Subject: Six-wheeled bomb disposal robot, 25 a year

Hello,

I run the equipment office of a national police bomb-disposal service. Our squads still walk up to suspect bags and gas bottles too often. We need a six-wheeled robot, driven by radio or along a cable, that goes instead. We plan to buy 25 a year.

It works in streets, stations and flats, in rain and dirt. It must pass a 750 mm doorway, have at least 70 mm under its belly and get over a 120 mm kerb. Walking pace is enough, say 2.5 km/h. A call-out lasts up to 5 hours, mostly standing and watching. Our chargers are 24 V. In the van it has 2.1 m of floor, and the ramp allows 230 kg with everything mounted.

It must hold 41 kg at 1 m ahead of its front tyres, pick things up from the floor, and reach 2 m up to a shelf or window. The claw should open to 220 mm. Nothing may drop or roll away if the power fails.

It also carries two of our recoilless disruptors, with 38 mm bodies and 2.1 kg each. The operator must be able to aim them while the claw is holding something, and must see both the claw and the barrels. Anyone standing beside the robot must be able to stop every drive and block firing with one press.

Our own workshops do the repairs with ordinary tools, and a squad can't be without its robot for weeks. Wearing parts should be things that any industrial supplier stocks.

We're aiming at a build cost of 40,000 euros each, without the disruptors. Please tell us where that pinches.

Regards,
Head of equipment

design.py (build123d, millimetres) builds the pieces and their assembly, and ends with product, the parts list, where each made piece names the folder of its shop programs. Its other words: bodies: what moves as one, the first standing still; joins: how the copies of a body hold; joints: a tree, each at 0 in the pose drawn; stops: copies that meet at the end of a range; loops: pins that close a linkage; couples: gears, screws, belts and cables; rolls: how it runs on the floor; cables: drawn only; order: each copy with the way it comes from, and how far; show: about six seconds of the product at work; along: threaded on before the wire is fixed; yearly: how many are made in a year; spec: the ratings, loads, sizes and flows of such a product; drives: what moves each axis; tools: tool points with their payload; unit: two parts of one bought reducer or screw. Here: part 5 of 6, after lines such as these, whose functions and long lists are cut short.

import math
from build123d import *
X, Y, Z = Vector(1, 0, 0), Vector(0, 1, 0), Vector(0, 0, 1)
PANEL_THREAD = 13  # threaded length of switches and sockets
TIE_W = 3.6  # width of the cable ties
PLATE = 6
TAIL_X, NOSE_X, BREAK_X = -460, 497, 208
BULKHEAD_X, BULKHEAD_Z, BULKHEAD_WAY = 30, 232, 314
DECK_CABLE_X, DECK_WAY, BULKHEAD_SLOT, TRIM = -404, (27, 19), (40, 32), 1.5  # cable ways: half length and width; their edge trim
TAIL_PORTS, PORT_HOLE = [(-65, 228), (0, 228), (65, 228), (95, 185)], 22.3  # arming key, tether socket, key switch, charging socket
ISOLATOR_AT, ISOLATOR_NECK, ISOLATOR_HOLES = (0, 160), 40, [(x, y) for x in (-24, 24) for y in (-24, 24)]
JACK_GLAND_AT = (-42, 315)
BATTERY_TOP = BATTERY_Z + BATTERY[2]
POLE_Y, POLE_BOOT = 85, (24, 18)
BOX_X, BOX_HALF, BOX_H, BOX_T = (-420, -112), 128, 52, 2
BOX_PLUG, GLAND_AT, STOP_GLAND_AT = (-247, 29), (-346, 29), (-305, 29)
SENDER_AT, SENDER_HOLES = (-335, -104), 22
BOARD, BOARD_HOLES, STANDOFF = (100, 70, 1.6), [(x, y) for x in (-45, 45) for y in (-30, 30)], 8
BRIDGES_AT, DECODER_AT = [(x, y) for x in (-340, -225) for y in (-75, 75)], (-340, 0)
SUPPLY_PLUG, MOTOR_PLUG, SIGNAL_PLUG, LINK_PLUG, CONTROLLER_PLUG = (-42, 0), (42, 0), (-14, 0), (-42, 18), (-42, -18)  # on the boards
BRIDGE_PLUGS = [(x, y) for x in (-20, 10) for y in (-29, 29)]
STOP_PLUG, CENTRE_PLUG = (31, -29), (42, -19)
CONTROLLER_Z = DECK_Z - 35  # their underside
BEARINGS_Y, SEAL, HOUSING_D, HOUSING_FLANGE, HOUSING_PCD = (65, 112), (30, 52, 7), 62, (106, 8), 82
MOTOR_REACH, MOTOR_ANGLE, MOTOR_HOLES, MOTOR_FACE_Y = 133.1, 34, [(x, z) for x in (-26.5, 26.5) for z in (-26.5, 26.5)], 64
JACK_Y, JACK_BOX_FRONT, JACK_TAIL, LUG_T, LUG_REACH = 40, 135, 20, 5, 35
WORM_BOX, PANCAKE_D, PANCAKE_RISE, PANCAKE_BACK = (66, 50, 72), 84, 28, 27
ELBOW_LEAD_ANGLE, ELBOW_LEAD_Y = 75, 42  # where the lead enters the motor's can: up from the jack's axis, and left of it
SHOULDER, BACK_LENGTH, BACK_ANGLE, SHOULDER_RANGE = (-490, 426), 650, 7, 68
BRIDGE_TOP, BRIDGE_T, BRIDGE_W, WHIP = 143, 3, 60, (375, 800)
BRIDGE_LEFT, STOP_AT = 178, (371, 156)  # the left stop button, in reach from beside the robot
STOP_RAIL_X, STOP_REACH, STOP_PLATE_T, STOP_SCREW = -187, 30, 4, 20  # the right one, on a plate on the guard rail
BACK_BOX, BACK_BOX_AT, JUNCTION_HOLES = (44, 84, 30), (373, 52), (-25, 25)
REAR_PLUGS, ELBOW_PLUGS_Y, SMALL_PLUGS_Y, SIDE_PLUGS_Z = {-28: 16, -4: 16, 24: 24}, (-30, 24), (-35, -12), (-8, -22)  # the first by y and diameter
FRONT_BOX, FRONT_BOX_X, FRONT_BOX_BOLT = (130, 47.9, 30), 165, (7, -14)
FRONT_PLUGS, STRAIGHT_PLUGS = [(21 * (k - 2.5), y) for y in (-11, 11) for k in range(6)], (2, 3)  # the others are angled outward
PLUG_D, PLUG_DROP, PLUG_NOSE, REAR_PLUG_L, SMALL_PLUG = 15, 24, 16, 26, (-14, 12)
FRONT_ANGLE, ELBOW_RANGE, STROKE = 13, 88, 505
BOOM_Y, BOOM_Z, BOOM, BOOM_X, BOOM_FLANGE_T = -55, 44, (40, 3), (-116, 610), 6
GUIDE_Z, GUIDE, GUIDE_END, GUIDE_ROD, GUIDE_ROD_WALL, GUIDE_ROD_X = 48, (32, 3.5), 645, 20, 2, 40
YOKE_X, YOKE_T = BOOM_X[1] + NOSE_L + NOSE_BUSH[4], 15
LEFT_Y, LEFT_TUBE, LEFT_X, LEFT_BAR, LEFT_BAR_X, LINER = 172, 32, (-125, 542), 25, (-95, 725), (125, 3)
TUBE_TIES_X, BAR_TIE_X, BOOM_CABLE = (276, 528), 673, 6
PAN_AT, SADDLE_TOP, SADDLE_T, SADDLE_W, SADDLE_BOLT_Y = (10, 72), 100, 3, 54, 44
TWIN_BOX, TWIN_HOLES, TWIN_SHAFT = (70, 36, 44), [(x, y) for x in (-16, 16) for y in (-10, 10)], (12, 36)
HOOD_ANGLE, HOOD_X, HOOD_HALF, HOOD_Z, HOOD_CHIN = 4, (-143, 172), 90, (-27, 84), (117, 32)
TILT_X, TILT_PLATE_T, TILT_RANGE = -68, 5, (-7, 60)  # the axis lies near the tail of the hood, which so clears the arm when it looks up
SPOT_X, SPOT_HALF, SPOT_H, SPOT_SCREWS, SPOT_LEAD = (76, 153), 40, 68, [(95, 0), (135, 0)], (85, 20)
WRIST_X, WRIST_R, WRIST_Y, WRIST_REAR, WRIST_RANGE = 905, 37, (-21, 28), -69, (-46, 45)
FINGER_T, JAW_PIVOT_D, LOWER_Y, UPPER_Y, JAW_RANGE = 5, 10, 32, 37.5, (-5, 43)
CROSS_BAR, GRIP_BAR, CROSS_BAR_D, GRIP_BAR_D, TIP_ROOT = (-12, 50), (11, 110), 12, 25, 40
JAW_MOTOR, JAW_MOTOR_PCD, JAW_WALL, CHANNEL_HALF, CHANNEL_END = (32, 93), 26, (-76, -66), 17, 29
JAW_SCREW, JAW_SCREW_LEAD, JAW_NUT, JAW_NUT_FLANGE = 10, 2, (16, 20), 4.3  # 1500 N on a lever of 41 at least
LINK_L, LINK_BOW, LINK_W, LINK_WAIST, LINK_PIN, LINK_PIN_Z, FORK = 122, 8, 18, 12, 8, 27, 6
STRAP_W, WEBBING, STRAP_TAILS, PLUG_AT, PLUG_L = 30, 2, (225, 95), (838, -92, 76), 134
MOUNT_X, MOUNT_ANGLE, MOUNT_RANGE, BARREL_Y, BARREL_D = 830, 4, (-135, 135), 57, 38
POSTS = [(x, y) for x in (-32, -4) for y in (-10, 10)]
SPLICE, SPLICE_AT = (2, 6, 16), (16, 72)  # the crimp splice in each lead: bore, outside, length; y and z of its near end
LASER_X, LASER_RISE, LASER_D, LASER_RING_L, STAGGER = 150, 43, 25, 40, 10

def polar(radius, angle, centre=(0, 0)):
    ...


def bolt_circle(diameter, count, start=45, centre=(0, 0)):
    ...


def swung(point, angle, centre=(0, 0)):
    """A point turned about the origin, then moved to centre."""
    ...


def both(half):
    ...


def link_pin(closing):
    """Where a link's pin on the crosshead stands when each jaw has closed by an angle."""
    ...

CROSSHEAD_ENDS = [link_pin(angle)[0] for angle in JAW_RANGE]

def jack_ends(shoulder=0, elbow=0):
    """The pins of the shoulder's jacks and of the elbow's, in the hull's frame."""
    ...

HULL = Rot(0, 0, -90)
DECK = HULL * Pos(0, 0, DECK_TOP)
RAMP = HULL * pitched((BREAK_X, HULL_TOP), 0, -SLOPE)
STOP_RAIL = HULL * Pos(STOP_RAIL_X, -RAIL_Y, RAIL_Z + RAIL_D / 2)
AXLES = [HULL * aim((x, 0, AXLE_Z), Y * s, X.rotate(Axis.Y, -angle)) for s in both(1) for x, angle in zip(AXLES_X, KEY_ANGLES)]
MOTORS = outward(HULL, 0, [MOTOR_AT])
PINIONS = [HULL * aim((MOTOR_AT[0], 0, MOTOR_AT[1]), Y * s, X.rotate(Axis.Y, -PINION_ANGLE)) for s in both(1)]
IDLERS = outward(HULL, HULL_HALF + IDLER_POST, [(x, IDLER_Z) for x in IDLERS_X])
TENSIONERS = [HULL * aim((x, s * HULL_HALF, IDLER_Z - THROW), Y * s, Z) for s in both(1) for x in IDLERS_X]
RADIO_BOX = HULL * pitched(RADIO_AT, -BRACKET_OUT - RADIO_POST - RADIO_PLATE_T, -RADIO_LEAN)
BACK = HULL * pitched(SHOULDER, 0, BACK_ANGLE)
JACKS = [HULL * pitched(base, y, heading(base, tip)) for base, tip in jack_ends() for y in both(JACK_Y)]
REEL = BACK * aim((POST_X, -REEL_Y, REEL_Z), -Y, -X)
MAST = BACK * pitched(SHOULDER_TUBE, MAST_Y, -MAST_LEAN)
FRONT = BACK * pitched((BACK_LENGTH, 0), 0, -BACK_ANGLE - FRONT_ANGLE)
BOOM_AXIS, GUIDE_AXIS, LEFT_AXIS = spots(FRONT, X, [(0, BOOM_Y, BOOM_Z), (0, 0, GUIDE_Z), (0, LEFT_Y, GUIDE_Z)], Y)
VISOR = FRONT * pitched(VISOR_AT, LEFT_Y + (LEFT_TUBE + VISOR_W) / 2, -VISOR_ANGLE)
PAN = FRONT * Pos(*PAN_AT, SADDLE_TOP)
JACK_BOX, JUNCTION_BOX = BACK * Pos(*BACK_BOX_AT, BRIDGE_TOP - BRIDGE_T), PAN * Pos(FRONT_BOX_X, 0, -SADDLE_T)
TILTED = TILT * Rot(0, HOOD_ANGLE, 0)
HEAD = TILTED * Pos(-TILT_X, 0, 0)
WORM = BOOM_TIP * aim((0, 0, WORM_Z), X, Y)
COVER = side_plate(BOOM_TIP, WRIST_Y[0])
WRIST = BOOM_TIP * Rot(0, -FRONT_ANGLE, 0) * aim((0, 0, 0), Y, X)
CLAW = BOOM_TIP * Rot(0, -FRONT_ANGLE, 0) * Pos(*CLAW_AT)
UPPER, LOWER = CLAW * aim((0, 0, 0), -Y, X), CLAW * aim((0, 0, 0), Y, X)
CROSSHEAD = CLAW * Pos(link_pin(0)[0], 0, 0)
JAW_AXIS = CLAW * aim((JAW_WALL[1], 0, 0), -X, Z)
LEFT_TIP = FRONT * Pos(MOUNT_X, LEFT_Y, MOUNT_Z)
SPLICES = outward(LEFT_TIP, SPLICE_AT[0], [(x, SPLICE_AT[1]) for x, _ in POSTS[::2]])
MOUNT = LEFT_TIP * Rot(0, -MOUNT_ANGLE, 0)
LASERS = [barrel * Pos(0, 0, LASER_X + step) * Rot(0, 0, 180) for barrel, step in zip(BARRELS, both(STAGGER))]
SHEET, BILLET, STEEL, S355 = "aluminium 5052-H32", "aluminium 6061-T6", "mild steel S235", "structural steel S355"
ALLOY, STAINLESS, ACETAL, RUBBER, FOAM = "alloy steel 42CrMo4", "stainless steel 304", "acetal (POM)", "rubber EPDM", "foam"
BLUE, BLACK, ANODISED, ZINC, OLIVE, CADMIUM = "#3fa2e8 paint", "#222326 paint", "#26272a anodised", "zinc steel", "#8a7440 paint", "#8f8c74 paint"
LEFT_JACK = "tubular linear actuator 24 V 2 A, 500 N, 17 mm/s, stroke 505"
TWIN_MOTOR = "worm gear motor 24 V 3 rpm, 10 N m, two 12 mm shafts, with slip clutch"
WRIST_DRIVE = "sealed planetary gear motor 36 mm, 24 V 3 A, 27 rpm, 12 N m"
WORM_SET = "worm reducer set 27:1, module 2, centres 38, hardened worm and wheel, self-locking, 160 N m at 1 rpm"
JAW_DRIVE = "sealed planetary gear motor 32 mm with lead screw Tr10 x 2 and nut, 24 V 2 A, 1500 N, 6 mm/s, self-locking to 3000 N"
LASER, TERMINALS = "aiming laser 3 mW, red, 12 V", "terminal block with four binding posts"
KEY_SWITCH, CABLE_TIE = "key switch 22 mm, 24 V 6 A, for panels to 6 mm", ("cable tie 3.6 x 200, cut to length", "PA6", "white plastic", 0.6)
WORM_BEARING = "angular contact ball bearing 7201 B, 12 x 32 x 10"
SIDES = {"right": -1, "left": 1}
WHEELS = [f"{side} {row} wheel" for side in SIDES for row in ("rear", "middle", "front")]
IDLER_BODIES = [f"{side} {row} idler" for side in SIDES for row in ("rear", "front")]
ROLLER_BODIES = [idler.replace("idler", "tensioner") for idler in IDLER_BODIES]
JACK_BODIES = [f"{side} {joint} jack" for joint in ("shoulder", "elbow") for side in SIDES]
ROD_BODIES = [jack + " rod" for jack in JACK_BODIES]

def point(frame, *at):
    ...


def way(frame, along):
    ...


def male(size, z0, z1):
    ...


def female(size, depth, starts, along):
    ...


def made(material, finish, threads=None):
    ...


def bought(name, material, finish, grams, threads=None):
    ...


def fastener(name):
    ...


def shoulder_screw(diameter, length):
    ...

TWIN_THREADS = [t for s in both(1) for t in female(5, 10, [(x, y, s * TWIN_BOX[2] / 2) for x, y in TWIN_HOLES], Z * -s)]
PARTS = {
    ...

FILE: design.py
    "Wrist motor screw": (["claw boom"] * 4, fastener("ISO4762 M3x8")),
    "Worm bearing outer": (["claw boom"] * 2, bought(WORM_BEARING, "bearing steel", "steel", 23)),
    "Worm cap": (["claw boom"], made(BILLET, ANODISED)),
    "Worm cap screw": (["claw boom"] * 4, fastener("ISO7380 M4x12")),
    "Wrist bearing outer": (["claw boom"] * 2, {"bought": "BEARING 6004"}),
    "Wrist cover": (["claw boom"], made(BILLET, "aluminium")),
    "Wrist cover screw": (["claw boom"] * 7, fastener("ISO4762 M3x12")),
    "Wrist seal": (["claw boom"], bought("rotary shaft seal 26 x 34 x 4, nbr", "rubber", "black rubber", 3)),
    "Stub seal": (["claw boom"], bought("rotary shaft seal 8 x 15 x 3, nbr", "rubber", "black rubber", 1)),
    "Wrist stop": (["claw boom"] * 2, bought("hardened dowel pin ISO 8734 10 x 26", "hardened steel", "bright steel", 16)),
    "Claw plug": (["claw plug"], bought("sealed in-line keyed plug and socket, 7 pins, 5 A", "brass", "nickel", 110)),
    "Wrist motor shaft": (["worm"], bought(WRIST_DRIVE, "steel", "steel", 16)),
    "Worm": (["worm"], bought(WORM_SET, "hardened steel", "steel", 130)),
    "Worm bearing inner": (["worm"] * 2, bought(WORM_BEARING, "bearing steel", "steel", 13)),
    "Wrist shaft": (["claw"], made(ALLOY, ZINC)),

    "Worm wheel": (["claw"], bought(WORM_SET, "hardened steel", "steel", 250)),
    "Wrist key": (["claw"] * 2, bought("parallel key DIN6885 A 6 x 6 x 18, steel C45", "steel C45", "bright steel", 5)),
    "Claw key": (["claw"] * 2, bought("parallel key DIN6885 A 6 x 6 x 25, steel C45", "steel C45", "bright steel", 7)),
    "Wrist bearing inner": (["claw"] * 2, {"bought": "BEARING 6004"}),
    "Wrist spacer": (["claw"], made("stainless steel 303", "stainless steel")),
    "Claw screw": (["claw"], fastener("ISO7380 M5x25")),
    "Claw body": (["claw"], made(BILLET, "#46474a anodised")),
    "Claw cover": (["claw"], made(BILLET, "#46474a anodised")),
    "Claw cover screw": (["claw"] * 4, fastener("ISO10642 M4x25")),
    "Jaw motor": (["claw"], bought(JAW_DRIVE, "steel", BLACK, 420, female(3, 7, bolt_circle(JAW_MOTOR_PCD, 4), -Z))),
    "Jaw motor screw": (["claw"] * 4, fastener("ISO4762 M3x16")),
    "Jaw pivot": (["claw"] * 2, shoulder_screw(10, 12)),
    "Jaw output": (["jaw screw"], bought(JAW_DRIVE, "stainless steel", "stainless steel", 65)),
    "Jaw nut": (["crosshead"], bought(JAW_DRIVE, "bronze", "bronze", 30, male(JAW_NUT[0], 0, JAW_NUT[1]))),
    "Crosshead": (["crosshead"], made(S355, "blackened steel")),
    "Slider pin": (["crosshead"] * 2, shoulder_screw(LINK_PIN, 16)),
    "Lower finger": (["lower jaw"], made(S355, BLACK)),
    "Lower finger left": (["lower jaw"], made(S355, BLACK)),
    "Lower cross bar": (["lower jaw"], made("stainless steel 303", "stainless steel")),
    "Lower grip bar": (["lower jaw"], made(BILLET, ANODISED)),
    "Lower bar screw": (["lower jaw"] * 4, fastener("ISO10642 M6x16")),
    "Grip pad": (["lower jaw"], made(RUBBER, "dark grey rubber")),
    "Tow strap": (["lower jaw"], made("fabric", "#d8404a fabric")),
    "Upper finger right": (["upper jaw"], made(S355, BLACK)),
    "Upper finger left": (["upper jaw"], made(S355, BLACK)),
    "Upper cross bar": (["upper jaw"], made("stainless steel 303", "stainless steel")),
    "Upper grip bar": (["upper jaw"], made(BILLET, ANODISED)),
    "Upper bar screw": (["upper jaw"] * 4, fastener("ISO10642 M6x16")),
    "Finger tip": (["lower jaw"] * 2 + ["upper jaw"] * 2, made("PA12", "white plastic")),
    "Jaw link": (["lower link", "upper link"], made("brass C260", "brass")),
    "Left rod": (["left boom"], bought(LEFT_JACK, "stainless steel", "stainless steel", 420)),
    "Left bar": (["left boom"], made(S355, BLACK)),
    "Mount plate": (["left boom"], made(S355, BLACK)),
    "Mount motor": (["left boom"], bought(TWIN_MOTOR, "zinc alloy", BLACK, 520, TWIN_THREADS)),
    "Mount screw": (["left boom"] * 4, fastener("ISO7380 M5x12")),
    "Terminal block": (["left boom"], bought(TERMINALS, "PA6", "black plastic", 35)),
    "Binding post": (["left boom"] * 4, bought(TERMINALS, "brass", "red plastic", 6)),
    "Terminal screw": (["left boom"] * 2, fastener("ISO7380 M5x12")),
    "Mount shaft": (["mount"], bought(TWIN_MOTOR, "steel", "steel", 60)),
    "Barrel saddle": (["mount"] * 2, made(BILLET, ANODISED)),
    "Saddle set screw": (["mount"] * 2, fastener("ISO4026 M6x12")),
    "Barrel cap": (["mount"] * 2, made(BILLET, ANODISED)),
    "Barrel screw": (["mount"] * 4, bought("wing screw DIN 316 M6 x 35", "stainless steel", "stainless steel", 14, male(6, 0, -35))),
    "Disruptor": (["mount"] * 2, bought("certified recoilless disruptor, 38 mm body", "stainless steel", "#6e5c58 steel", 2100)),
    "Laser ring": (["mount"] * 2, made(BILLET, ANODISED)),
    "Ring set screw": (["mount"] * 2, fastener("ISO4026 M5x6")),
    "Laser": (["mount"] * 2, bought(LASER, "aluminium", ANODISED, 70)),
    "Laser cap": (["mount"] * 2, bought(LASER, "PA6", "white plastic", 4)),
    "Laser set screw": (["mount"] * 2, fastener("ISO4026 M4x4")),
    "Splice": (["left boom"] * 4, bought("insulated crimp splice for 1.5 mm2", "PA6", "#b5dcf0 plastic", 1)),
    "Rail tie": (["hull"], bought(*CABLE_TIE)),
    "Tube tie": (["front arm"] * 2, bought(*CABLE_TIE)),
    "Bar tie": (["left boom"], bought(*CABLE_TIE)),
}


def of(name, *numbers):
    """Copies of a piece: those numbered, or all."""
    return [f"{name}-{k}" for k in numbers or range(1, len(PARTS[name][0]) + 1)]


def on_side(s, name):
    half = len(of(name)) // 2
    return of(name)[half:] if s > 0 else of(name)[:half]


def joined(how, *pairs):
    """Joins between the copies of two pieces, shared out evenly; a list names single copies."""
    lists = [[of(side) if isinstance(side, str) else side for side in pair] for pair in pairs]
    return [[a[k * len(a) // n], b[k * len(b) // n], how] for a, b in lists for n in [max(len(a), len(b))] for k in range(n)]


def put(what, frame=None, *moves):
    """A step of assembly; the moves lead from the copies' place outward."""
    step = {"put": what if isinstance(what, list) else [what] if what[0] == "@" else [c for name in what.split(", ") for c in of(name)]}
    if len(moves) == 1:
        return {**step, "from": way(frame, moves[0].normalized()), "travel": round(moves[0].length)}
    return {**step, "path": [way(frame, move) for move in moves]} if moves else step


def each_side(names, frame, *moves):
    """The same step on the right and on the left; the moves are those of the left."""
    return [put([c for name in names.split(", ") for c in on_side(s, name)], frame, *[Vector(m.X, s * m.Y, m.Z) for m in moves]) for s in both(1)]


def group(name, steps, frame, *moves):
    return [{"group": name, "steps": steps}, put("@" + name, frame, *moves)]


def bearing(name, *numbers):
    return of(name + " bearing outer", *numbers) + of(name + " bearing inner", *numbers)


def joint(name, kind, on, moves, frame, axis, span=None, **more):
    return {"name": name, "type": kind, "on": on, "moves": moves, "at": point(frame), "axis": way(frame, axis), **({"range": list(span)} if span else {}), **more}


def drive(name, fixed, moving, rated, peak, speed):
    return {"joint": name, "by": [fixed, moving], "rated": rated, "peak": peak, "speed": speed, "brake": True}


def axle_steps(k):
    """One stub axle: its cartridge is pressed together on the bench."""
    n, axle = k + 1, AXLES[k]
    cartridge = [put([SHAFTS[k]]), put(bearing("Axle", 2 * n), axle, Z * -110), put(of("Bearing housing", n), axle, Z * -120),
                 put(bearing("Axle", 2 * n - 1), axle, Z * -60), put(of("Circlip", n), axle, Z * -50), put(of("Axle seal", n), axle, Z * 190),
                 put(of("Sprocket key", n), axle, X * 60)]
    return [*group(f"cartridge {n}", cartridge, axle, Z * 120), put(of("Housing screw", *range(4 * k + 1, 4 * k + 5)), axle, Z * 40)]


def idler_steps(k):
    """One idler on its post, with the chain's roller; it goes on before the chain."""
    n, idler = k + 1, IDLERS[k]
    unit = [put(of("Idler post", n)), put(of("Tensioner", n), idler, Z * -60), put(of("Idler tyre", n) + of("Idler hub", n), idler, Z * 30),
            put(of("Idler axle", n), idler, Z * 60)]
    return [*group(f"idler {n}", unit, idler, Z * 200), put(of("Idler post bolt", n), idler, Z * 200)]


def pin_steps(k, *out):
    """A pair of jack pins; they go in from the gap between the inner lugs."""
    return [step for s, n in zip(both(1), (k, k + 4)) for step in (
        put(of("Jack pin", n), HULL, Y * (-42.5 * s), *out), put(of("Jack washer", n), HULL, Y * (14 * s), *out), put(of("Jack nut", n), HULL, Y * (14 * s), *out))]


SHAFTS = ["Drive axle-1", "Axle-1", "Axle-2", "Drive axle-2", "Axle-3", "Axle-4"]
FINGERS = ["Lower finger-1", "Lower finger left-1", "Upper finger right-1", "Upper finger left-1"]
JACK_TRAVELS = [round(math.dist(*far) - math.dist(*near), 2) for near, far in zip(jack_ends(), jack_ends(SHOULDER_RANGE, -ELBOW_RANGE))]

HULL_STEPS = [
    put("Hull floor"), put("Battery tray", HULL, Z * 60),
    *[step for side, s in SIDES.items() for step in group(f"{side} side", [
        put(on_side(s, "Hull side")), put(on_side(s, "Housing nut") + on_side(s, "Idler nut"), HULL, Y * (-20 * s))], HULL, Y * (40 * s))],
    put("Bulkhead", HULL, Z * 160), put("Nose plate", HULL, X * 40), put("Tail plate", HULL, X * -40), put("Top frame", HULL, Z * 40), put("Lid tab", RAMP, Z * 40),
    put("Arming key, Tether socket, Key switch, Charging socket, Vent, Jack gland", HULL, X * -80), put("Tail nut, Vent nut, Jack gland nut", HULL, X * 90, Y * 5, Z * 220),
    put("Right gear motor, Right motor shaft", HULL, Y * 40, X * -95, Z * 220), put("Left gear motor, Left motor shaft", HULL, Y * -40, X * -95, Z * 220),
    *each_side("Motor screw", HULL, Y * 40), *[step for k in range(6) for step in axle_steps(k)],
    put("Drive key", AXLES[0], X * 260), *each_side("Drive sprocket", HULL, Y * -50, X * 20, Z * 300), put("Drive set screw", AXLES[0], X * 260),
    *each_side("Pinion", HULL, Y * -50, Z * 200), put("Pinion set screw", PINIONS[0], X * 160), {**put("Drive chain"), "in_place": "opened"},
    put("Isolator", HULL, X * 60, Z * 240), put("Isolator screw", HULL, X * -40),
    *[put(on_side(s, "Axle sprocket")[2 * row:2 * row + 2] + [on_side(s, "Sprocket spacer")[row]], HULL, Y * (200 * s)) for s in both(1) for row in (0, 1)],
    *[step for k in range(4) for step in idler_steps(k)], {**put("Axle chain"), "in_place": "opened"}, *each_side("Wheel spacer", HULL, Y * 160),
    *[put(of("Wheel key", k + 1), axle, X * 30) for k, axle in enumerate(AXLES)],
    *each_side("Rim, Tyre, Valve", HULL, Y * 140), *each_side("Axle cap", HULL, Y * 60), *each_side("Axle screw", HULL, Y * 60),
    put("Nose stud", HULL, X * -40, Z * 240), put("Nose wing nut", HULL, X * 40),
    *group("bracket", [put("Shoulder bracket"), put("Bracket tie", HULL, X * 40)], HULL, X * -80), put("Tie screw", HULL, Z * 120),
    put("Bracket bolt", HULL, X * -80), put("Rail stay", HULL, X * -80), put("Stay bolt", HULL, X * -80),
    put("Bracket nut", HULL, X * 60, Z * 120),
    *group("power panel", [put("Power panel"), put("Contactor, Fuse block", HULL, X * -30), put("Contactor screw", HULL, X * -70)], HULL, Z * 260),
    put("Panel screw", HULL, X * 40), put("Tray lining", HULL, Z * 120, X * 30, Z * 200),
    put(of("Battery", 1), HULL, Z * 30, X * 30, Z * 300), put(of("Battery", 2), HULL, Z * 320),
    put("Battery strap", HULL, Z * 100), *each_side("Strap screw", HULL, Y * 25, Z * 100),
    *each_side("Strap nut", HULL, Y * -20, Z * 100), {**put("Bulkhead edge trim"), "in_place": "opened"},
    put("Deck gasket", HULL, Z * 120), put("Deck stop", HULL, Z * 120),
    *group("deck", [put("Deck"), put("Arm rest", HULL, Z * 30), put("Rest screw", HULL, Z * -30), put("Drive controller", HULL, Z * -30),
                    put("Controller screw", HULL, Z * 30), put("Standoff", HULL, Z * 30), put("Bridge board, Decoder board", HULL, Z * 30),
                    put("Board screw", HULL, Z * 30), put("Converter, Video switch, Arm fuse block, Firing unit", HULL, Z * 40), put("Module screw", HULL, Z * 40),
                    {**put("Deck edge trim"), "in_place": "opened"}, put("Box gasket", HULL, Z * 50)], HULL, Z * 160),
    put("Deck screw", HULL, Z * 120), *group("anchor", [put("Anchor foot"), put("Anchor lug", HULL, Z * 30)], HULL, Z * 140), put("Anchor screw", HULL, Z * 140),
    *group("box", [put("Box cover"), put("Box foot", HULL, Z * -20), put("Harness plug", HULL, Y * -30), *each_side("Cable gland", HULL, Y * 30),
                   put(["Plug nut-1", *of("Gland nut", 1, 2)], HULL, Y * 20, Z * -60), put(of("Gland nut", 3, 4), HULL, Y * -20, Z * -60),
                   put(of("Tie mount", 1, 2, 3, 4), HULL, Z * -60), put(of("Tie mount screw", 1, 2), HULL, Y * -20),
                   put(of("Tie mount screw", 3, 4), HULL, Z * 20), put("Microphone unit", HULL, Z * 20),
                   put("Microphone screw", HULL, Z * -70)], HULL, Z * 140), put("Box wing screw", HULL, Z * 140),
]
BACK_ARM_STEPS = [
    put("Shoulder sleeve"), put("Lower chord", BACK, X * 40), put("Chord stub", BACK, Z * -30), put("Post", BACK, Z * 30), put("Reel boss", BACK, Y * -50),
    put("Rear strut", BACK, Z * 140), put("Front brace", BACK, Z * 140), put(of("Elbow cheek", 1, 4), BACK, Y * 30), put(of("Elbow cheek", 2, 3), BACK, Y * -30),
    *group("jack cradle", [put(of("Web plate", 1)), put("Jack tube", BACK, Y * 30), *[put(of("Jack lug", k, k + 4), BACK, Y * 200) for k in (3, 1, 2, 4)],
                           put(of("Web plate", 2), BACK, Y * 30), put("Mast post", MAST, Z * 30), put("Camera shelf", HULL, X * -80)], BACK, Z * 180),
    *each_side("Shoulder bush", BACK, Y * 40), put("Rivet nut", BACK, X * 30), *each_side("Jack tube cap", BACK, Y * 50),
]
FRONT_ARM_STEPS = [
    put("Boom tube"), put("Boom flange", FRONT, X * -30), put("Boom nose", FRONT, X * 40), put("Cross tube", FRONT, Y * 40), put("Guide tube", FRONT, X * 40),
    put("Tie tube", FRONT, Y * 40), put("Left tube", FRONT, Y * 40), put(of("Actuator tab", 1), FRONT, Z * -30), put("Visor", FRONT, Y * 40),
    *group("keel", [put("Elbow sleeve"), *[put(of("Keel plate", k), FRONT, Y * y) for k, y in ((1, -90), (2, 90), (3, 90))]], FRONT, Z * -60),
    put("Boom lug", FRONT, Z * -100), put("Lamp plate, Ring tab", FRONT, Y * -40),
    put("Saddle rivet nut", FRONT, Z * 40), put("Inner guide bush", FRONT, X * 230),
    *each_side("Elbow bush", FRONT, Y * 40), put("Nose bush, Guide bush", FRONT, X * 160), put("Liner", FRONT, X * 160),
    put("Extension head, Lead screw, Lead nut", FRONT, X * -760), put("Extension screw", FRONT, X * 30), put("Slide tube", FRONT, X * 720),
    put("Boom key", FRONT, Y * 10, Z * 60), put("Boom key screw", FRONT, Y * 40),
    put("Guide rod", FRONT, X * 860), put("Yoke", FRONT, X * 140), put("Yoke screw", FRONT, Z * 60),
    *[put([cap], FRONT, X * move) for cap, move in zip(of("Guide rod cap"), both(20))],
    *group("left boom", [put("Left bar"), put(["Mount plate-1", "Actuator tab-2"], FRONT, Z * -30)], FRONT, X * 680),
    put("Left actuator, Left rod", FRONT, Z * -60), put("Actuator screw", FRONT, Z * -50),
    put("Work lamp, Work lamp bezel, Work lamp glass", FRONT, Z * -100), put("Lamp knob", FRONT, Y * -40), put("Guide ring", FRONT, Y * -40),
    put("Ring screw", FRONT, X * 30), put(of("Small camera", 2), VISOR, X * 120), put(of("Small camera screw", 3, 4), VISOR, Z * 30),
    *group("aiming camera", [put("Aim hood"), put(of("Small camera", 1), FRONT, Z * -80), put(of("Small camera screw", 1, 2), FRONT, Z * 30)], FRONT, Z * -110),
    put("Aim bolt", FRONT, Z * -120), put("Crush sleeve", FRONT, Z * 50), put("Aim wing nut", FRONT, Z * 40),
]
CLAW_STEPS = [
    put("Claw body"), put("Jaw motor, Jaw output, Jaw nut", CLAW, Y * 60), put("Jaw motor screw", CLAW, X * -100),
    put("Claw cover", CLAW, Y * 30), put("Claw cover screw", CLAW, Y * 40),
    *group("lower fingers", [put("Lower finger"), put("Lower cross bar, Lower grip bar", CLAW, Y * 30), put(on_side(-1, "Lower bar screw"), CLAW, Y * -30),
                             put("Grip pad", CLAW, Y * 70)], CLAW, Y * -90),
    *group("upper fingers", [put("Upper finger right"), put("Upper cross bar, Upper grip bar", CLAW, Y * 30),
                             put(on_side(-1, "Upper bar screw"), CLAW, Y * -30)], CLAW, Y * -100),
    put("Jaw link", CLAW, Y * 60), put("Crosshead", CLAW, X * -50), put("Slider pin", CLAW, Y * 50),
    put("Lower finger left", CLAW, Y * 30), put(on_side(1, "Lower bar screw"), CLAW, Y * 30),
    put("Upper finger left", CLAW, Y * 30), put(on_side(1, "Upper bar screw"), CLAW, Y * 30), *each_side("Jaw pivot", CLAW, Y * 40), put("Finger tip", CLAW, X * 50),
]
WRIST_STEPS = [
    put("Wrist housing"), put("Wrist motor, Wrist motor shaft", WORM, Z * -80), put("Wrist motor screw", WORM, Z * 90),
    # both bearings are pressed onto the worm on the bench, by their inner rings; the outer rings then slide into the housing
    *group("worm", [put("Worm"), put(bearing("Worm", 1), WORM, Z * -30), put(bearing("Worm", 2), WORM, Z * 30)], WORM, Z * 80),
    put("Worm cap", WORM, Z * 20), put("Worm cap screw", WORM, Z * 20),
    put(bearing("Wrist", 2), WRIST, Z * -60),
    *group("wrist shaft", [put("Wrist shaft"), put(bearing("Wrist", 1), WRIST, Z * 100), put(of("Wrist key", 1), WRIST, X * -30),
                           put(of("Wrist key", 2), WRIST, X * 30), put("Worm wheel", WRIST, Z * 90)], WRIST, Z * -110),
    put("Wrist cover", COVER, Z * 60), put("Wrist cover screw", COVER, Z * 40), put("Stub seal", COVER, Z * 40), put("Wrist seal", WRIST, Z * 60),
    put("Wrist spacer", WRIST, Z * 60), put("Wrist stop", WRIST, Z * 60), put(of("Claw key", 1), WRIST, X * -80), put(of("Claw key", 2), WRIST, X * 50),
    *group("claw", CLAW_STEPS, WRIST, Z * 60), put("Claw screw", CLAW, Z * -60),
]
MOUNT_STEPS = [
    put("Mount motor, Mount shaft"), put("Terminal block, Binding post", LEFT_TIP, Z * 30), put("Terminal screw", LEFT_TIP, Z * 40),
    *each_side("Barrel saddle", MOUNT, Y * 40), put("Saddle set screw", MOUNT, X * 30), *each_side("Disruptor", MOUNT, Y * 60),
    *each_side("Barrel cap", MOUNT, Y * 40), *each_side("Barrel screw", MOUNT, Y * 50), put("Laser ring", MOUNT, X * 130),
    put("Laser, Laser cap", MOUNT, X * 130), *[put(of("Ring set screw", k + 1), ring, Y * -20) for k, ring in enumerate(LASERS)],
    *[put(of("Laser set screw", k + 1), ring, Y * 20) for k, ring in enumerate(LASERS)],
]
PAN_STEPS = [
    put("Tilt plate"), put("Pan spindle", PAN, Z * -30), put("Tilt plate screw", PAN, Z * -50),
    # the tilt plate lies on the anvil, and a sleeve through the block's bore presses the inner rings onto the spindle
    *group("pan bearings", [put("Pan block"), put(bearing("Pan", 1), PAN, Z * 30), put(bearing("Pan", 2), PAN, Z * 30)], PAN, Z * -40),
]
HEAD_STEPS = [
    put("Tilt motor, Tilt shaft"), *each_side("Tilt block", HEAD, Y * 30), put("Tilt set screw", HEAD, Z * 30),
    *group("tray", [put("Hood tray"), put(of("Clinch nut", 1, 2, 3), HEAD, Y * 20), put(of("Clinch nut", 4, 5, 6), HEAD, Y * -20),
                    put(of("Clinch nut", 7, 8), HEAD, Z * -20)], HEAD, Z * -60),
    put("Tilt block screw", HEAD, Z * -50), put("Zoom camera", HEAD, Z * 60),
    put("Zoom screw", HEAD, Z * -50),
    *group("mask", [put("Lens mask"), put("Mask nut", HEAD, Z * -20), put(of("Tie mount", 5), HEAD, X * -20), put(of("Tie mount screw", 5), HEAD, X * 20)], HEAD, X * 70),
    put("Mask screw", HEAD, Z * 120),
    *group("hood", [put("Camera hood"), put("Spotlight, Spotlight bezel, Spotlight glass", HEAD, Z * 30), put("Spotlight screw", HEAD, Z * -130)], HEAD, Z * 130),
    *each_side("Hood screw", HEAD, Y * 20), put("Hood top screw", HEAD, Z * 20),
]
REEL_STEPS = [
    put("Reel hub"), put(of("Reel flange", 1), REEL, Z * -20), put(of("Flange screw", 1, 2, 3), REEL, Z * -20),
    *group("crank", [put(of("Reel flange", 2)), put("Handle screw", REEL, Z * -20), put("Reel knob", REEL, Z * 20)], REEL, Z * 20),
    put(of("Flange screw", 4, 5, 6), REEL, Z * 20), {**put("Wire coil"), "in_place": "wound"},
]
ARM_STEPS = [
    *group("back arm", [*BACK_ARM_STEPS, put(of("Jack head", 1, 2) + of("Jack barrel", 1, 2) + of("Jack rod", 1, 2), BACK, Z * -160), *pin_steps(1, Z * -120),
                        put(of("Jack head", 3, 4) + of("Jack barrel", 3, 4) + of("Jack rod", 3, 4), BACK, X * 30, Z * 200), *pin_steps(3, X * 12, Z * 120)], HULL, Z * 200),
    put("Shoulder pin", HULL, Y * 320), *each_side("Shoulder washer", HULL, Y * 30), *each_side("Shoulder nut", HULL, Y * 30), *pin_steps(2, X * 80),
    put("Rail spacer", HULL, X * 30), put("Guard rail", HULL, Z * 300), put("Rail bolt", HULL, X * 60), put("Rail nut", HULL, X * -25, Z * 160),
    put("Hoop bolt", HULL, X * -50), put("Rail cap", HULL, Z * -30),
    *group("right stop", [put("Stop plate"), put(of("Stop button", 2), HULL, Z * 60), put(of("Stop nut", 2), HULL, Z * -60)], HULL, Z * 120),
    put("Stop plate screw", HULL, Z * 60), put("Stop plate nut", HULL, Z * -30), put("Lid seal", RAMP, Z * 40), put("Nose seal", HULL, Z * 150),
    put("Lid", HULL, Z * 59, X * 30, Vector(80, 0, -41), X * 420),
    put(of("Lid wing screw", 1, 2), HULL, Z * 22, X * 200), put(of("Lid wing screw", 3, 4), RAMP, Z * 40), put("Lip screw", HULL, X * 40),
    put("Junction", BACK, Z * -30, Y * -100), put("Junction bolt", BACK, Y * -40), put("Junction nut", BACK, Y * 12.4, X * -60, Y * -100),
    *group("front arm", FRONT_ARM_STEPS, FRONT, Z * 250), put("Elbow pin", HULL, Y * -320), *each_side("Elbow washer", HULL, Y * 30),
    *each_side("Elbow nut", HULL, Y * 30), *pin_steps(4, Z * -70, X * 120, Y * -400),
    *group("wrist", WRIST_STEPS, FRONT, X * 120), put("Ring pin", FRONT, Y * -70), {**put("Tow strap"), "in_place": "tied"},
    *group("mount", MOUNT_STEPS, FRONT, Z * 150), put("Mount screw", FRONT, Z * -40),
    *group("camera head", [put("Head saddle"), put("Junction box", PAN, Z * -60), *each_side("Junction box screw", PAN, Y * 50),
                           *group("pan", PAN_STEPS, PAN, Z * 30), put("Pan motor, Pan shaft", PAN, Z * -60), put("Pan screw", PAN, Z * -60),
                           put("Pan set screw", PAN, X * -40)], PAN, Z * 80), put("Saddle bolt", PAN, Z * 80),
    *group("hooded camera", HEAD_STEPS, PAN, Z * 80), put("Tilt motor screw", PAN, Z * -50),
    *group("aerial", [put("Aerial bridge"), put("Whip aerial", BACK, Z * 30), put("Aerial nut", BACK, Z * -60), put("Jack box", BACK, Z * -60),
                      put("Jack box screw", BACK, Z * 30), put(of("Stop button", 1), BACK, Z * 60), put(of("Stop nut", 1), BACK, Z * -60)], BACK, Z * 120),
    put("Bridge screw", BACK, X * 20),
    *group("reel", REEL_STEPS, REEL, Z * 60), put("Reel shim", REEL, Z * 50), put("Reel drag washer", REEL, Z * 50), put("Reel screw", REEL, Z * 100),
    put("Camera yoke", HULL, Z * 120), put("Shelf screw", HULL, Z * 140), put("Rear camera", HULL, Z * 80), put("Rear camera screw", HULL, Y * -15),
    put("Mast spring", MAST, Z * 60), put("Mast rod", MAST, Z * 30), put("Mast sleeve", MAST, Z * 300), put("Line clip", MAST, Z * 60),
    put("Radio post", HULL, Y * -30), *group("radio", [put("Radio"), put("Radio plate", HULL, Y * 20), put("Radio screw", HULL, Y * 20)], HULL, Y * -30, Z * 200),
    put("Radio post screw", HULL, Y * -45), put("Stub aerial", RADIO_BOX, Z * 30), put("Claw plug", FRONT, Y * -40),
    put("Splice", FRONT, Z * 60), {**put("Rail tie, Tube tie, Bar tie"), "in_place": "tied"},
]


def via(body, frame, *points):
    """Points of a cable: (x, y, z), or (x, y, z, direction) where a plug or gland holds it straight."""
    return [(body, (frame * Pos(*at[:3])).position, [Vector(way(frame, held)) for held in at[3:]]) for at in points]


def cable(d, finish, *runs):
    """At each free point it runs along the arc through that point and its two neighbours."""
    bodies, at, held = zip(*[stop for run in runs for stop in run])
    steps = [b - a for a, b in zip(at, at[1:])]
    ways = [(a / a.length ** 2 + b / b.length ** 2).normalized() for a, b in zip(steps, steps[1:])] or [steps[0].normalized()]
    first, last = [step.normalized() * 2 * step.normalized().dot(near) - near for step, near in ((steps[0], ways[0]), (steps[-1], ways[-1]))]
    ways = [[*given, free][0] for given, free in zip(held, [first, *ways[:len(at) - 2], last])]
    return {"d": d, "finish": finish, "through": [[body, [round(v, 1) for v in p], [round(v, 3) for v in w]] for body, p, w in zip(bodies, at, ways)]}


def in_hull(*points):
    return via("hull", HULL, *points)


def on_deck(*points):
    return via("hull", DECK, *points)


def on_back(*points):
    return via("back arm", BACK, *points)


def on_front(*points):
    return via("front arm", FRONT, *points)


def over_batteries(y):
    """Rearward over the battery straps and through the bulkhead."""
    return [(305, y, BATTERY_TOP + 9, -X), (110, y, BATTERY_TOP + 9, -X), (BULKHEAD_X, y, BULKHEAD_WAY, -X)]


def through_deck(y):
    return on_deck((DECK_CABLE_X, y, -PLATE / 2, Z))


def through_gland(at, s):
    return [(at[0], s * (BOX_HALF + y), at[1], Y * s) for y in (-PANEL_THREAD, 20)]


def tail_port(k, depth):
    return (TAIL_X + depth, -TAIL_PORTS[k][0], TAIL_PORTS[k][1], -X)


def harness_pin(x, z):
    return (BOX_PLUG[0] + x, 15 - BOX_HALF, BOX_PLUG[1] + z, Y)


def rear_plug(k):
    return (BACK_BOX_AT[0] - BACK_BOX[0] / 2 - REAR_PLUG_L, BACK_BOX_AT[1] + list(REAR_PLUGS)[k], BRIDGE_TOP - BRIDGE_T - BACK_BOX[2] / 2 - 1, X)


def small_plug(k):
    return (BACK_BOX_AT[0] + SMALL_PLUG[0], BACK_BOX_AT[1] + SMALL_PLUGS_Y[k], BRIDGE_TOP - BRIDGE_T - BACK_BOX[2] - SMALL_PLUG[1], Z)


def side_plug(k):
    return via("back arm", JACK_BOX, (SMALL_PLUG[0], BACK_BOX[1] / 2 + SMALL_PLUG[1], SIDE_PLUGS_Z[k], -Y))


def elbow_motor(k):
    """A lead's end on an elbow jack, square to the can of its motor."""
    x, z = polar(PANCAKE_D / 2 - 5, ELBOW_LEAD_ANGLE, (JACK_BOX_FRONT - PANCAKE_BACK, PANCAKE_RISE))
    return via(JACK_BODIES[k], JACKS[k], (x, ELBOW_LEAD_Y, z, -X.rotate(Axis.Y, -ELBOW_LEAD_ANGLE)))


def front_plug(k, leaving=1):
    x, y = swung(FRONT_PLUGS[k], 0, (PAN_AT[0] + FRONT_BOX_X, PAN_AT[1]))
    z, s = SADDLE_TOP - SADDLE_T - FRONT_BOX[2] - PLUG_DROP, math.copysign(1, FRONT_PLUGS[k][1])
    return (x, y, z, Z * -leaving) if k in STRAIGHT_PLUGS else (x, y + s * PLUG_NOSE, z + PLUG_D / 2, Y * (s * leaving))


def under_tie(s):
    return [(BAR_TIE_X + x, LEFT_Y - (LEFT_BAR + BOOM_CABLE) / 2, GUIDE_Z + s * BOOM_CABLE / 2, X) for x in both(TIE_W)]


def coiled(start, y, z, onto):
    """Eleven close turns of spring cord under a boom, 1240 of cord for 505 of stroke; only the middle one is drawn to stretch."""
    turns = [(start + 1.6 * k, *polar(18, 90 + 90 * k, (y, z))) for k in range(45)]
    return on_front(*turns[:22]) + via(onto, FRONT, *turns[22:])


def socket(board, at, pin=0):
    return (board[0] + at[0], board[1] + at[1] + pin, STANDOFF + BOARD[2], -Z)


def jumper(d, finish, a, b, height):
    """A lead under the box cover, arched from one plug to another."""
    shoulder = min(0.35, (height - STANDOFF) / math.dist(a[:2], b[:2]))
    return cable(d, finish, on_deck((*a[:3], Z), *[(a[0] + (b[0] - a[0]) * f, a[1] + (b[1] - a[1]) * f, height) for f in (shoulder, 0.5, 1 - shoulder)], b))


RED, DARK, GREY, WHITE, BEIGE = "red rubber", "black rubber", "grey rubber", "white rubber", "#b9ae98 rubber"

# Rails
#   24 V battery  two 12 V 55 Ah in series, 35 mm2: plus to the fuse block, minus through the isolator to the controllers and the deck's minus bar
#   24 V drive    200 A fuse and 250 A contactor, 35 mm2; 160 A with every drive at its rating: wheel controller and jack controller
#   24 V arm      the same contactor and a 20 A fuse, 2.5 mm2, to the arm fuse block; from there a fuse and a lead to each bridge board and the firing unit
#   12 V          5 A fuse, key switch and converter, 6 A drawn: decoder board, video switch, radio, cameras, lamps, lasers
#   charging      charging socket and a 15 A fuse, on the batteries' side of the isolator
# Loads, with driver and cable
#   wheel motors 2 x 40 A and brakes     wheel controller, limited to 60 A; two 10 mm2 leads and a brake lead each
#   shoulder and elbow jacks 4 x 20 A    jack controller, a pair to a channel, limited to 40 A; jack harness 4 x 6 mm2, jack box, a 25 A fuse and 2 x 2.5 mm2 each
#   extension 5 A, left extension 2 A    bridge board 1; arm harness (two pins a pole for the extension), junction, junction box, a lead each
#   wrist 3 A, jaws 2 A                  bridge board 2; as above, the jaws through the claw plug
#   camera pan 1 A, camera tilt 1 A      bridge board 3; as above; the pan's centre switch goes to the decoder board, which times half a turn from it
#   mount tilt 1 A                       bridge board 4, one channel spare; as above, then the grey cable on the left boom
#                                        each bridge channel chops at a trimmed current, 1.2 times its motor's, so that it may stall against a stop
#   two lamps 1.7 A, two lasers          switched outputs of the decoder board; arm harness, the lasers on through the grey cable
#   two disruptors                       firing unit, live only with the contactor in, the arming key turned and the decoder's permit; white line, binding posts
#   contactor coil 0.5 A                 switched output of the decoder board, fed through both stop buttons in series, each of which so cuts every drive and the firing unit
#   four cameras, intercom               video switch; arm harness and signal harness; on to the radio and to the tether's coaxial contact
#   whip aerial, tether socket           the receiver in the video switch, and RS-485: the two links of the decoder board, which commands both controllers
CABLES = [
    # batteries, fuse, contactor, isolator and controllers
    cable(12, DARK, in_hull((115, 76, 306), (176, 0, 322), (237, -76, 306))),
    cable(12, RED, in_hull((257, POLE_Y, 306, X), (320, 78, 305), (375, 52, 262), (395, 30, 180), (455, 14, 135, X))),
    cable(12, RED, in_hull((455, -26, 120, -X), (413, -26, 124), (385, -26, 167), (427, -26, 206, X))),
    cable(12, RED, in_hull((427, 4, 218, -X), (365, 4, 264), *over_batteries(4), (-113, 4, 326, -X))),
    cable(12, DARK, in_hull((98, -77, 306), (33, -42, 313), (-30, -24, 290), (-130, -20, 215), (-300, -14, 165), (-412, -14, ISOLATOR_AT[1], -X))),
    cable(12, DARK, in_hull((-412, 14, ISOLATOR_AT[1], X), (-335, 14, 220), (-320, 14, CONTROLLER_Z, Z))),
    *[cable(12, colour, in_hull((-211, y, CONTROLLER_Z, -Z), (-250, y, 278), (-289, y, CONTROLLER_Z, Z))) for colour, y in ((RED, -8), (DARK, 8))],
    *[cable(d, colour, in_hull((x, s * 12, CONTROLLER_Z, -Z), (x, s * 40, 286, Y * s)))
      for s in both(1) for d, colour, x in ((7, RED, -170), (7, DARK, -150), (3, GREY, -125))],
    cable(4, RED, in_hull((427, -8, 188, -X), (411, -4, 157), (455, -8, 148, X))),
    # along the hull: arm supply, key switch, charging, contactor coil
    cable(4, RED, in_hull((455, -8, 138, -X), (385, -10, 175), (350, -10, 270), *over_batteries(-10), (-40, -5, 290), (-130, -3, 254), (-340, -19, 255),
                          (-398, -29, 310)), through_deck(-29), on_deck((-385, -34, 30), (-288, -41, 39), (-198, -47, 43), (-165, -62, 26))),
    cable(3, RED, in_hull((455, -8, 128, -X), (375, -14, 170), (345, -16, 270), *over_batteries(-16), (-40, -10, 288), (-130, -10, 249), (-300, -16, 245),
                          (-370, -40, 258), tail_port(2, 45))),
    cable(4, RED, in_hull((455, -8, 118, -X), (368, -18, 165), (342, -22, 270), *over_batteries(-22), (-40, -12, 278), (-130, -8, 235), (-300, -22, 236),
                          (-350, -40, 262), (-385, -85, 235), tail_port(3, 28))),
    cable(4, DARK, in_hull((-436, -86, 183), (-444, -53, 204), (-425, -23, 200), (-416, -14, 168, -Z))),
    cable(4, GREY, in_hull((427, 20, 226, -X), (368, 18, 265), *over_batteries(18), (-40, 14, 290), (-130, 6, 255), (-340, -2, 262), (-398, -4, 315)),
          through_deck(-4), on_deck((-413, 9, 28), (-383, -1, 46), socket(DECODER_AT, CONTROLLER_PLUG, 3))),
    # up through the deck: minus, key switch, arming key, tether and the controllers' link
    cable(4, DARK, in_hull((-416, 14, 168, Z), (-400, -16, 250), (-406, -22, 320)), through_deck(-23),
          on_deck((-384, -28, 34), (-289, -34, 41), (-201, -38, 44), (-155, -60, 26))),
    cable(3, RED, in_hull((-425, -65, 237.5, Z), (-418, -35, 290)), through_deck(-10),
          on_deck((-394, -12, 28), (-365, -14, 36), (-304, -16, 35), (-270, -14, 20))),
    cable(4, GREY, in_hull((-425, 65, 237.5, Z), (-412, 28, 285)), through_deck(20), on_deck((-385, 28, 33), (-290, 37, 40), (-205, 46, 38), (-171, 60, 24))),
    cable(4, DARK, in_hull((-432, 3, 228, X), (-408, 5, 260)), through_deck(10), on_deck((-409, 7, 19), (-394, 12, 32), socket(DECODER_AT, LINK_PLUG))),
    cable(3, DARK, in_hull((-432, -3, 228, X), (-412, -2, 260)), through_deck(3),
          on_deck((-394, 1, 30), (-365, 2, 40), (-290, 4, 42), (-190, 4, 41), (-150, 4, 24))),
    cable(3, GREY, in_hull((-387, -16, 335, -X)), through_deck(-16), on_deck((-406, -17, 14), (-393, -17, 25), socket(DECODER_AT, CONTROLLER_PLUG, -2))),
    cable(3, GREY, in_hull((-264, 26, CONTROLLER_Z, -Z), (-250, 26, 303), (-236, 26, CONTROLLER_Z, Z))),
    # under the box cover
    cable(4, DARK, on_deck((-160, -86, 26), (-213, -65, 45), (-299, -68, 40), (-365, -72, 32), socket(BRIDGES_AT[0], SUPPLY_PLUG))),
    cable(4, DARK, on_deck((-145, -66, 26), (-174, -16, 42), (-279, 51, 43), (-363, 71, 34), socket(BRIDGES_AT[1], SUPPLY_PLUG))),
    cable(4, DARK, on_deck((-162, -74, 26), (-206, -68, 38), (-242, -70, 31), socket(BRIDGES_AT[2], SUPPLY_PLUG))),
    cable(4, DARK, on_deck((-135, -66, 26), (-175, 1, 45), (-243, 63, 32), socket(BRIDGES_AT[3], SUPPLY_PLUG))),
    *[jumper(2, GREY, socket(DECODER_AT, plug), socket(bridge, SIGNAL_PLUG), 22) for plug, bridge in zip(BRIDGE_PLUGS, BRIDGES_AT)],
    cable(3, DARK, on_deck((-165, -58, 14, Y), (-167, -28, 14), (-180, -16, 14, -X))),
    cable(3, RED, on_deck((-262, 10, 28), (-306, 8, 39), (-366, 4, 26), socket(DECODER_AT, SUPPLY_PLUG))), cable(3, RED, on_deck((-180, 0, 15), (-159, 0, 15))),
    cable(3, GREY, on_deck((-150, 14, 24), (-190, 16, 36), (-289, 18, 38), (-368, 20, 28), socket(DECODER_AT, LINK_PLUG, 3))),
    cable(3, RED, on_deck((-126, -62, 26), (-125, -2, 41), (-126, 62, 30))), cable(3, GREY, on_deck((-152, 24, 16), (-152, 58, 16))),
    cable(3, GREY, on_deck((-171, 68, 26), (-215, 52, 29), (-285, 20, 27), socket(DECODER_AT, MOTOR_PLUG, 6))),
    cable(4, DARK, on_deck(harness_pin(-7, 0), (-268, -88, 30), (-288, -79, 26), socket(BRIDGES_AT[0], MOTOR_PLUG))),
    cable(4, DARK, on_deck(harness_pin(-3, 6), (-252, -49, 38), (-281, 30, 34), (-291, 63, 29), socket(BRIDGES_AT[1], MOTOR_PLUG))),
    cable(4, DARK, on_deck(harness_pin(4, -6), (-228, -92, 23), (-193, -79, 25), socket(BRIDGES_AT[2], MOTOR_PLUG))),
    cable(4, DARK, on_deck(harness_pin(3, 6), (-234, -50, 37), (-206, 26, 31), (-189, 70, 25), socket(BRIDGES_AT[3], MOTOR_PLUG))),
    cable(4, DARK, on_deck(harness_pin(-3, -6), (-258, -80, 30), (-289, -21, 30), socket(DECODER_AT, MOTOR_PLUG))),
    cable(4, GREY, on_deck(harness_pin(7, 0), (-222, -86, 33), (-175, -50, 30), (-148, -24, 16))),
    cable(3, GREY, on_deck((-150, -10, 24), (-187, -30, 38), (-280, -58, 40), (-325, -94, 37), (*SENDER_AT, BOX_H, Z))),

    cable(7, DARK, on_deck((-159, -8, 19), (-193, -36, 24), (-290, -50, 29), (-335, -76, 29), *through_gland(GLAND_AT, -1)),
          in_hull((-372, -182, 366), (-418, -182, 360), (-444, -176, 393))),
    # jack harness, signal harness and the back arm's leads
    cable(14, DARK, in_hull((-387, 36, 326, -X), *[(TAIL_X + x, -JACK_GLAND_AT[0], JACK_GLAND_AT[1], -X) for x in (PANEL_THREAD, -20)],
                            (-540, 94, 320), (-530, 160, 350), (-505, 178, 405)),
          on_back((20, 162, 36), (95, 138, 62), (165, 122, 104), (249, 93, 130), rear_plug(2))),
    # each jack's lead lies in a loop, which opens as the jack swings away from the box
    *[cable(8, DARK, via(JACK_BODIES[k], JACKS[k], (66, 36, PANCAKE_RISE, -X), (25, 36, 30)), on_back((215, near, 112), (236, far, 139), rear_plug(k)))
      for k, (near, far) in enumerate(((1, 9), (71, 60)))],
    *[cable(8, DARK, via("back arm", JACK_BOX, (32, y, -52, X), (61, y, -42), (98, y, -7), (132, y, -1), (159, y + drift, -22), (160, y + 2 * drift, -54)),
            elbow_motor(k)) for k, y, drift in zip((2, 3), ELBOW_PLUGS_Y, (-8, 2))],
    cable(7, DARK, on_deck((-159, 12, 18), (-191, 34, 21), (-294, 49, 27), (-298, 62, 26), *through_gland(GLAND_AT, 1)),
          in_hull((-385, 184, 376), (-445, 180, 376), (-482, 166, 410)),
          on_back((30, 145, 26), (111, 127, 42), (200, 126, 66), (290, 130, 96), (341, 132, 114)), side_plug(1)),
    cable(3, GREY, on_deck((GLAND_AT[0], BOX_HALF - PANEL_THREAD, GLAND_AT[1], -Y), (-380, 12, 26), (-315, 6, 29), socket(DECODER_AT, STOP_PLUG))),  # the stop loop's branch
    cable(4, GREY, on_deck((*socket(DECODER_AT, STOP_PLUG, -4)[:3], Z), (-309, -38.5, 30.5), (-309, -50, 37.5), (-308, -68, 45), *through_gland(STOP_GLAND_AT, -1)),
          in_hull((-295, -180, 376), (-262, -205, 352), (-238, -226, 326), (-210, -237, 306)),
          via("hull", STOP_RAIL, (0, STOP_REACH, STOP_PLATE_T - 45, Z))),  # the right stop button
    cable(2, GREY, on_deck(harness_pin(0, 0), (-259, -80, 37), (-290, -32, 24), socket(DECODER_AT, CENTRE_PLUG))),
    cable(4, GREY, on_back((*STOP_AT, BRIDGE_TOP - 45, -Z), (357, 157, 83), (336, 154, 99), (353, 136, 127)), side_plug(0)),
    cable(4, DARK, via("back arm", HULL, (-352, -58, 615)), on_back((230, -45, 150), (290, -2, 122), (318, 30, 95), (343, 39, 82), small_plug(1))),
    cable(3, DARK, on_back((WHIP[0], 0, BRIDGE_TOP - 15, -Z), (376, -2, 96), (367, 8, 87), small_plug(0))),
    # arm harness
    cable(11, GREY, on_deck((BOX_PLUG[0], -BOX_HALF - 70, BOX_PLUG[1], -Y)), in_hull((-280, -239, 381), (-347, -217, 377), (-399, -179, 378), (-432, -145, 384),
                                                                                      (-446, -108, 398)),
          on_back((70, -79, -14), (140, -78, -16), (300, -79, -24), (430, -82, -28), (490, -108, -45), (540, -114, -74), (590, -110, -83))),
    # it loops beside the elbow, and crosses between the keel plates and the jacks' rods, which swing away below it
    *[cable(9, BEIGE, on_back((678, -110 + s * 5, -83, X)), on_front(*loop, *[(175 - s * 10, y, z) for y, z in ((38, -35), (60, -22), (69, 1))], front_plug(k, -1)))
      for s, k, loop in ((1, 2, [(169, -121, -73), (196, -93, -49), (178, -48, -25)]), (-1, 3, [(177, -131, -70), (217, -91, -50), (199, -48, -26)]))],
    cable(3, DARK, on_front(front_plug(0), (111, 34, 48), (102, 48, 49), (110, 66, 59), (102, 72, 76))),
    cable(6, GREY, on_front(front_plug(1), (126, 18, 38), (85, 14, 26), (20, 14, 36), (-30, 12, 48), (-70, 14, 68), (-102, 10, 86), (-122, -7, 92))),
    cable(5, DARK, on_front(front_plug(10), (200, 122, 38), (185, 155, 17), (180, 183, 15))),
    cable(4, DARK, on_front(front_plug(11), (234, 118, 33), (275, 106, 14), (355, 100, 12))),
    cable(4, DARK, on_front(front_plug(4), (208, 20, 36), (225, 4, 0), (275, -6, -22), (330, -18, -24), (370, -38, -17), (400, -43, -14))),
    cable(4, DARK, on_front(front_plug(9), (175, 128, 56), (150, 156, 76), (138, 184, 100), (148, 207, 106)), via("front arm", VISOR, (-40, 0, -24))),
    cable(4, DARK, on_front(front_plug(6), (116, 133, 62), (88, 134, 98)),
          via("pan", PAN, (20, 50, 8), (-30, 42, 8), (-42, 26, 24), (-26, 24, 48), (-5, 16, 65))),
    cable(5, DARK, on_front(front_plug(7), (130, 138, 64), (92, 144, 102)),
          via("pan", PAN, (20, 58, 7), (-36, 44, 4), (-52, 0, 6), (-44, -22, 28), (-40, -23, 62)), via("head", HEAD, (-15, -22, 34), (38, -7, 26))),
    cable(4, DARK, via("head", HEAD, (75, 8, 36), (83, 18, 62), (*SPOT_LEAD, HOOD_Z[1]))),
    # firing line, unbroken from its unit to the terminal block, and the mount's own cable
    cable(BOOM_CABLE, WHITE, on_deck((-171, 86, 22, -X), (-225, 88, 27), *through_gland(BOX_PLUG, 1)), in_hull((-290, 190, 380), (-440, 190, 386), (-468, 163, 410)),
          on_back((50, 133, 8), (150, 127, 0), (400, 125, 0), (560, 128, -6), (630, 139, -30)),
          on_front((50, 144, -15), (115, 146, 15), (134, 148, 62), (142, 146, 104), (172, 150, 122), (210, 152, 108), (222, 146, 72), (224, 143, 8, -Z), (228, 161, -10),
                   (230, 179, 8)), coiled(232, 161, 8, "left boom"),
          via("left boom", FRONT, (303, 158, 26), (351, 144, 16), (391, 151, 35), (552, 126, 49), *under_tie(1), (728, 143, 61), (748, 164, 82), (786, 168, 87))),
    cable(BOOM_CABLE, GREY, on_front(front_plug(8), (169, 128, 34), (222, 143, -21), (224, 143, -35), (228, 161, -53), (230, 179, -35)), coiled(232, 161, -35, "left boom"),
          via("left boom", FRONT, (303, 158, -16), (381, 153, 7), (441, 151, 34), (535, 135, 37), *under_tie(-1), (716, 143, 44), (750, 156, 54))),
    # the leads of lasers and disruptors have slack to wrap round the saddles at both ends of the tilt
    *[cable(2, DARK, via("left boom", LEFT_TIP, (-70, s * 11.5, 11.5), (-56, s * 19, 24), (-40, s * 22, 30), (-10, s * 24, 32), (22, s * 26, 50)),
            via("mount", MOUNT, (52, s * 28, -12), (80 + s * STAGGER, s * 36, s * 30)), via("mount", laser, (0, LASER_RISE, -28))) for s, laser in zip(both(1), LASERS)],
    *[cable(2, GREY, via("left boom", LEFT_TIP, (x, y, TWIN_BOX[2] / 2 + 31, Z), (x, y, SPLICE_AT[1] - 6, Z)), via("left boom", splice, (0, 0, 0, Z), (0, 0, SPLICE[2], Z)),
            via("left boom", LEFT_TIP, (x - 25, s * 46, 92)), via("mount", MOUNT, (x - 88, s * (BARREL_Y + x / 2), 78), (x / 2 - 70, s * BARREL_Y, 24)))
      for (x, y), splice, s in zip(POSTS[::2] + POSTS[1::2], SPLICES, (-1, -1, 1, 1))],
    cable(6, DARK, on_front(front_plug(5), (231, 15, 41), (252, -19, -8), (282, 15, -6), (284, 19, 8)), coiled(288, 1, 9, "claw boom"),
          via("claw boom", FRONT, (372, -17, 30), (392, -25, 50), (425, -27, 66), (676, -30, 68), (765, -36, 74), (795, -56, 92), (826, -84, 99)), via("claw plug", FRONT, PLUG_AT)),
    cable(6, DARK, via("claw plug", FRONT, (*PLUG_AT[:2], PLUG_AT[2] - PLUG_L)), via("claw boom", FRONT, (858, -82, -109), (923, -65, -126), (971, -50, -52)),
          via("claw", CLAW, (-8, -62, 0), (-40, -52, 55), (-66, -15, 72), (-62, 20, 56), (-54, 34, 26), (-48, 15, 5))),
    cable(5, DARK, via("claw boom", FRONT, (700, -30, 69), (768, -20, 70), (796, -19, 55), (803, -22, 24), (802, -38, 10))),  # the wrist's branch
]

product = {
    "name": "Six-wheeled bomb disposal robot",
    "yearly": 25,
    "pieces": {name: piece if "bought" in piece else {"folder": name.lower().replace(" ", "_"), **piece} for name, (_, piece) in PARTS.items()},
    "bodies": {body: [copy for name, (bodies, _) in PARTS.items() for copy, owner in zip(of(name), bodies) if owner == body]
               for body in dict.fromkeys(body for bodies, _ in PARTS.values() for body in bodies)},
    "joins": [
        # TIG fillet welds of hull and box
        *joined("weld", *[("Hull side", other) for other in ("Hull floor", "Nose plate", "Tail plate", "Top frame", "Bulkhead", "Lid tab")],
                *[("Hull floor", other) for other in ("Nose plate", "Tail plate", "Battery tray")], ("Top frame", "Tail plate"),
                ("Top frame", "Bulkhead"), ("Box cover", "Box foot")),
        # MIG fillet welds of anchor, bracket, back arm, front frame and left boom
        *joined("weld", ("Anchor foot", "Anchor lug"), ("Shoulder bracket", "Bracket tie"),
                *[("Lower chord", other) for other in ("Shoulder sleeve", "Chord stub", "Post", "Rear strut", "Front brace", "Web plate")],
                ("Lower chord", of("Elbow cheek", 1, 2)), ("Lower chord", of("Elbow cheek", 3, 4)), ("Post", "Rear strut"), ("Post", "Front brace"),
                ("Post", "Web plate"), ("Rear strut", "Web plate"), (of("Post", 1), "Reel boss"), ("Jack tube", "Jack lug"),
                (of("Jack tube", 1), "Web plate"), (of("Jack tube", 2), "Web plate"), (of("Jack tube", 1), ["Mast post-1", "Camera shelf-1"]),
                *[("Boom tube", other) for other in ("Boom flange", "Boom nose", "Cross tube", "Boom lug", "Lamp plate", "Ring tab")],
                ("Keel plate", "Elbow sleeve"), ("Keel plate", of("Cross tube", 1)), ("Keel plate", of("Cross tube", 2)),
                (of("Cross tube", 2), "Guide tube"), ("Tie tube", "Guide tube"),
                ("Left tube", [*of("Cross tube"), "Tie tube-1", "Visor-1", "Actuator tab-1"]), ("Left bar", ["Mount plate-1", "Actuator tab-2"])),
        *joined("press", ("Axle bearing outer", "Bearing housing"), ("Axle seal", "Bearing housing"), ("Axle bearing inner", SHAFTS),
                ("Shoulder bush", "Shoulder sleeve"), ("Elbow bush", "Elbow sleeve"), ("Nose bush", "Boom nose"), ("Guide bush", "Guide tube"),
                ("Pan bearing outer", "Pan block"), ("Pan bearing inner", "Pan spindle"), ("Worm bearing inner", "Worm"),
                ("Inner guide bush", "Guide tube"), ("Mast sleeve", "Mast rod"), ("Clinch nut", "Hood tray"), ("Binding post", "Terminal block"),
                ("Wrist seal", "Wrist housing"), ("Stub seal", "Wrist cover"), ("Wrist stop", "Wrist housing"),
                ("Housing nut", "Hull side"), ("Idler nut", "Hull side"), ("Mask nut", "Lens mask"),
                ("Rail cap", "Guard rail"), ("Guide rod cap", "Guide rod"), *[(on_side(s, "Jack tube cap"), "Jack tube") for s in both(1)]),
        *joined("snap", ("Circlip", SHAFTS)),
        *joined("crimp", ("Rivet nut", "Post"), ("Saddle rivet nut", "Cross tube")),
        *joined("glue", ("Finger tip", FINGERS), ("Liner", "Left tube"), ("Grip pad", "Lower grip bar"), ("Lid seal", "Hull side"),
                ("Nose seal", "Nose plate"), ("Deck gasket", "Top frame"), ("Box gasket", "Deck"), ("Tray lining", "Battery tray")),
        *joined("clamp", ("Barrel cap", "Disruptor")),
        *joined("tie", ("Tow strap", "Lower grip bar")),  # its hitch is drawn as one turn
        *joined("tie", ("Rail tie", "Guard rail"), ("Tube tie", "Left tube"), ("Bar tie", "Left bar")),
        *joined("linked", ("Wire coil", "Reel hub")),
    ],
    "joints": [
        *[joint(wheel, "hinge", "hull", wheel, axle * Pos(0, 0, BEARINGS_Y[1]), Z * SIDES[wheel.split()[0]]) for wheel, axle in zip(WHEELS, AXLES)],
        *[joint(f"{side} motor", "hinge", "hull", f"{side} motor", motor * Pos(0, 0, MOTOR_FACE_Y), Z * s) for (side, s), motor in zip(SIDES.items(), MOTORS)],
        *[joint(idler, "hinge", "hull", idler, place, Z) for idler, place in zip(IDLER_BODIES + ROLLER_BODIES, IDLERS + TENSIONERS)],
        # The jacks' end stops are set to these two ranges; with the back arm low, the operator keeps the boom off the hull
        joint("shoulder", "hinge", "hull", "back arm", BACK, -Y, (0, SHOULDER_RANGE)),
        joint("elbow", "hinge", "back arm", "front arm", FRONT, -Y, (-ELBOW_RANGE, 0), after={"shoulder": SHOULDER_RANGE}),
        *[joint(jack, "hinge", "back arm", jack, place, -Y) for jack, place in zip(JACK_BODIES, JACKS)],
        *[joint(rod, "slide", jack, rod, place, X, sorted((0, JACK_TRAVELS[k // 2]))) for k, (jack, rod, place) in enumerate(zip(JACK_BODIES, ROD_BODIES, JACKS))],
        joint("reel", "hinge", "back arm", "reel", REEL, Z, holds_by=["Reel drag washer-1", "Reel shim-1"]),
        joint("extension", "slide", "front arm", "claw boom", BOOM_AXIS * Pos(0, 0, YOKE_X), Z, (0, STROKE)),
        joint("lead screw", "hinge", "front arm", "lead screw", BOOM_AXIS * Pos(0, 0, BOOM_X[0]), Z),
        joint("claw plug", "ball", "claw boom", "claw plug", FRONT * Pos(*PLUG_AT), Z, slack=True),
        joint("wrist", "hinge", "claw boom", "claw", WRIST, -Z, WRIST_RANGE),
        joint("worm", "hinge", "claw boom", "worm", WORM, Z),
        joint("jaws", "hinge", "claw", "lower jaw", CLAW, -Y, JAW_RANGE),
        joint("upper jaw", "hinge", "claw", "upper jaw", CLAW, Y),
        joint("lower link", "hinge", "lower jaw", "lower link", LOWER * Pos(*CROSS_BAR), Z),
        joint("upper link", "hinge", "upper jaw", "upper link", UPPER * Pos(*CROSS_BAR), Z),
        joint("crosshead", "slide", "claw", "crosshead", CROSSHEAD, X, [round(end - link_pin(0)[0], 2) for end in CROSSHEAD_ENDS]),
        joint("jaw screw", "hinge", "claw", "jaw screw", JAW_AXIS, -Z),
        joint("left extension", "slide", "front arm", "left boom", LEFT_AXIS * Pos(0, 0, LEFT_X[1]), Z, (0, STROKE)),
        joint("mount tilt", "hinge", "left boom", "mount", MOUNT, -Y, MOUNT_RANGE),
        joint("camera pan", "hinge", "front arm", "pan", PAN, Z, both(180)),
        joint("camera tilt", "hinge", "pan", "head", TILTED, -Y, TILT_RANGE),
    ],
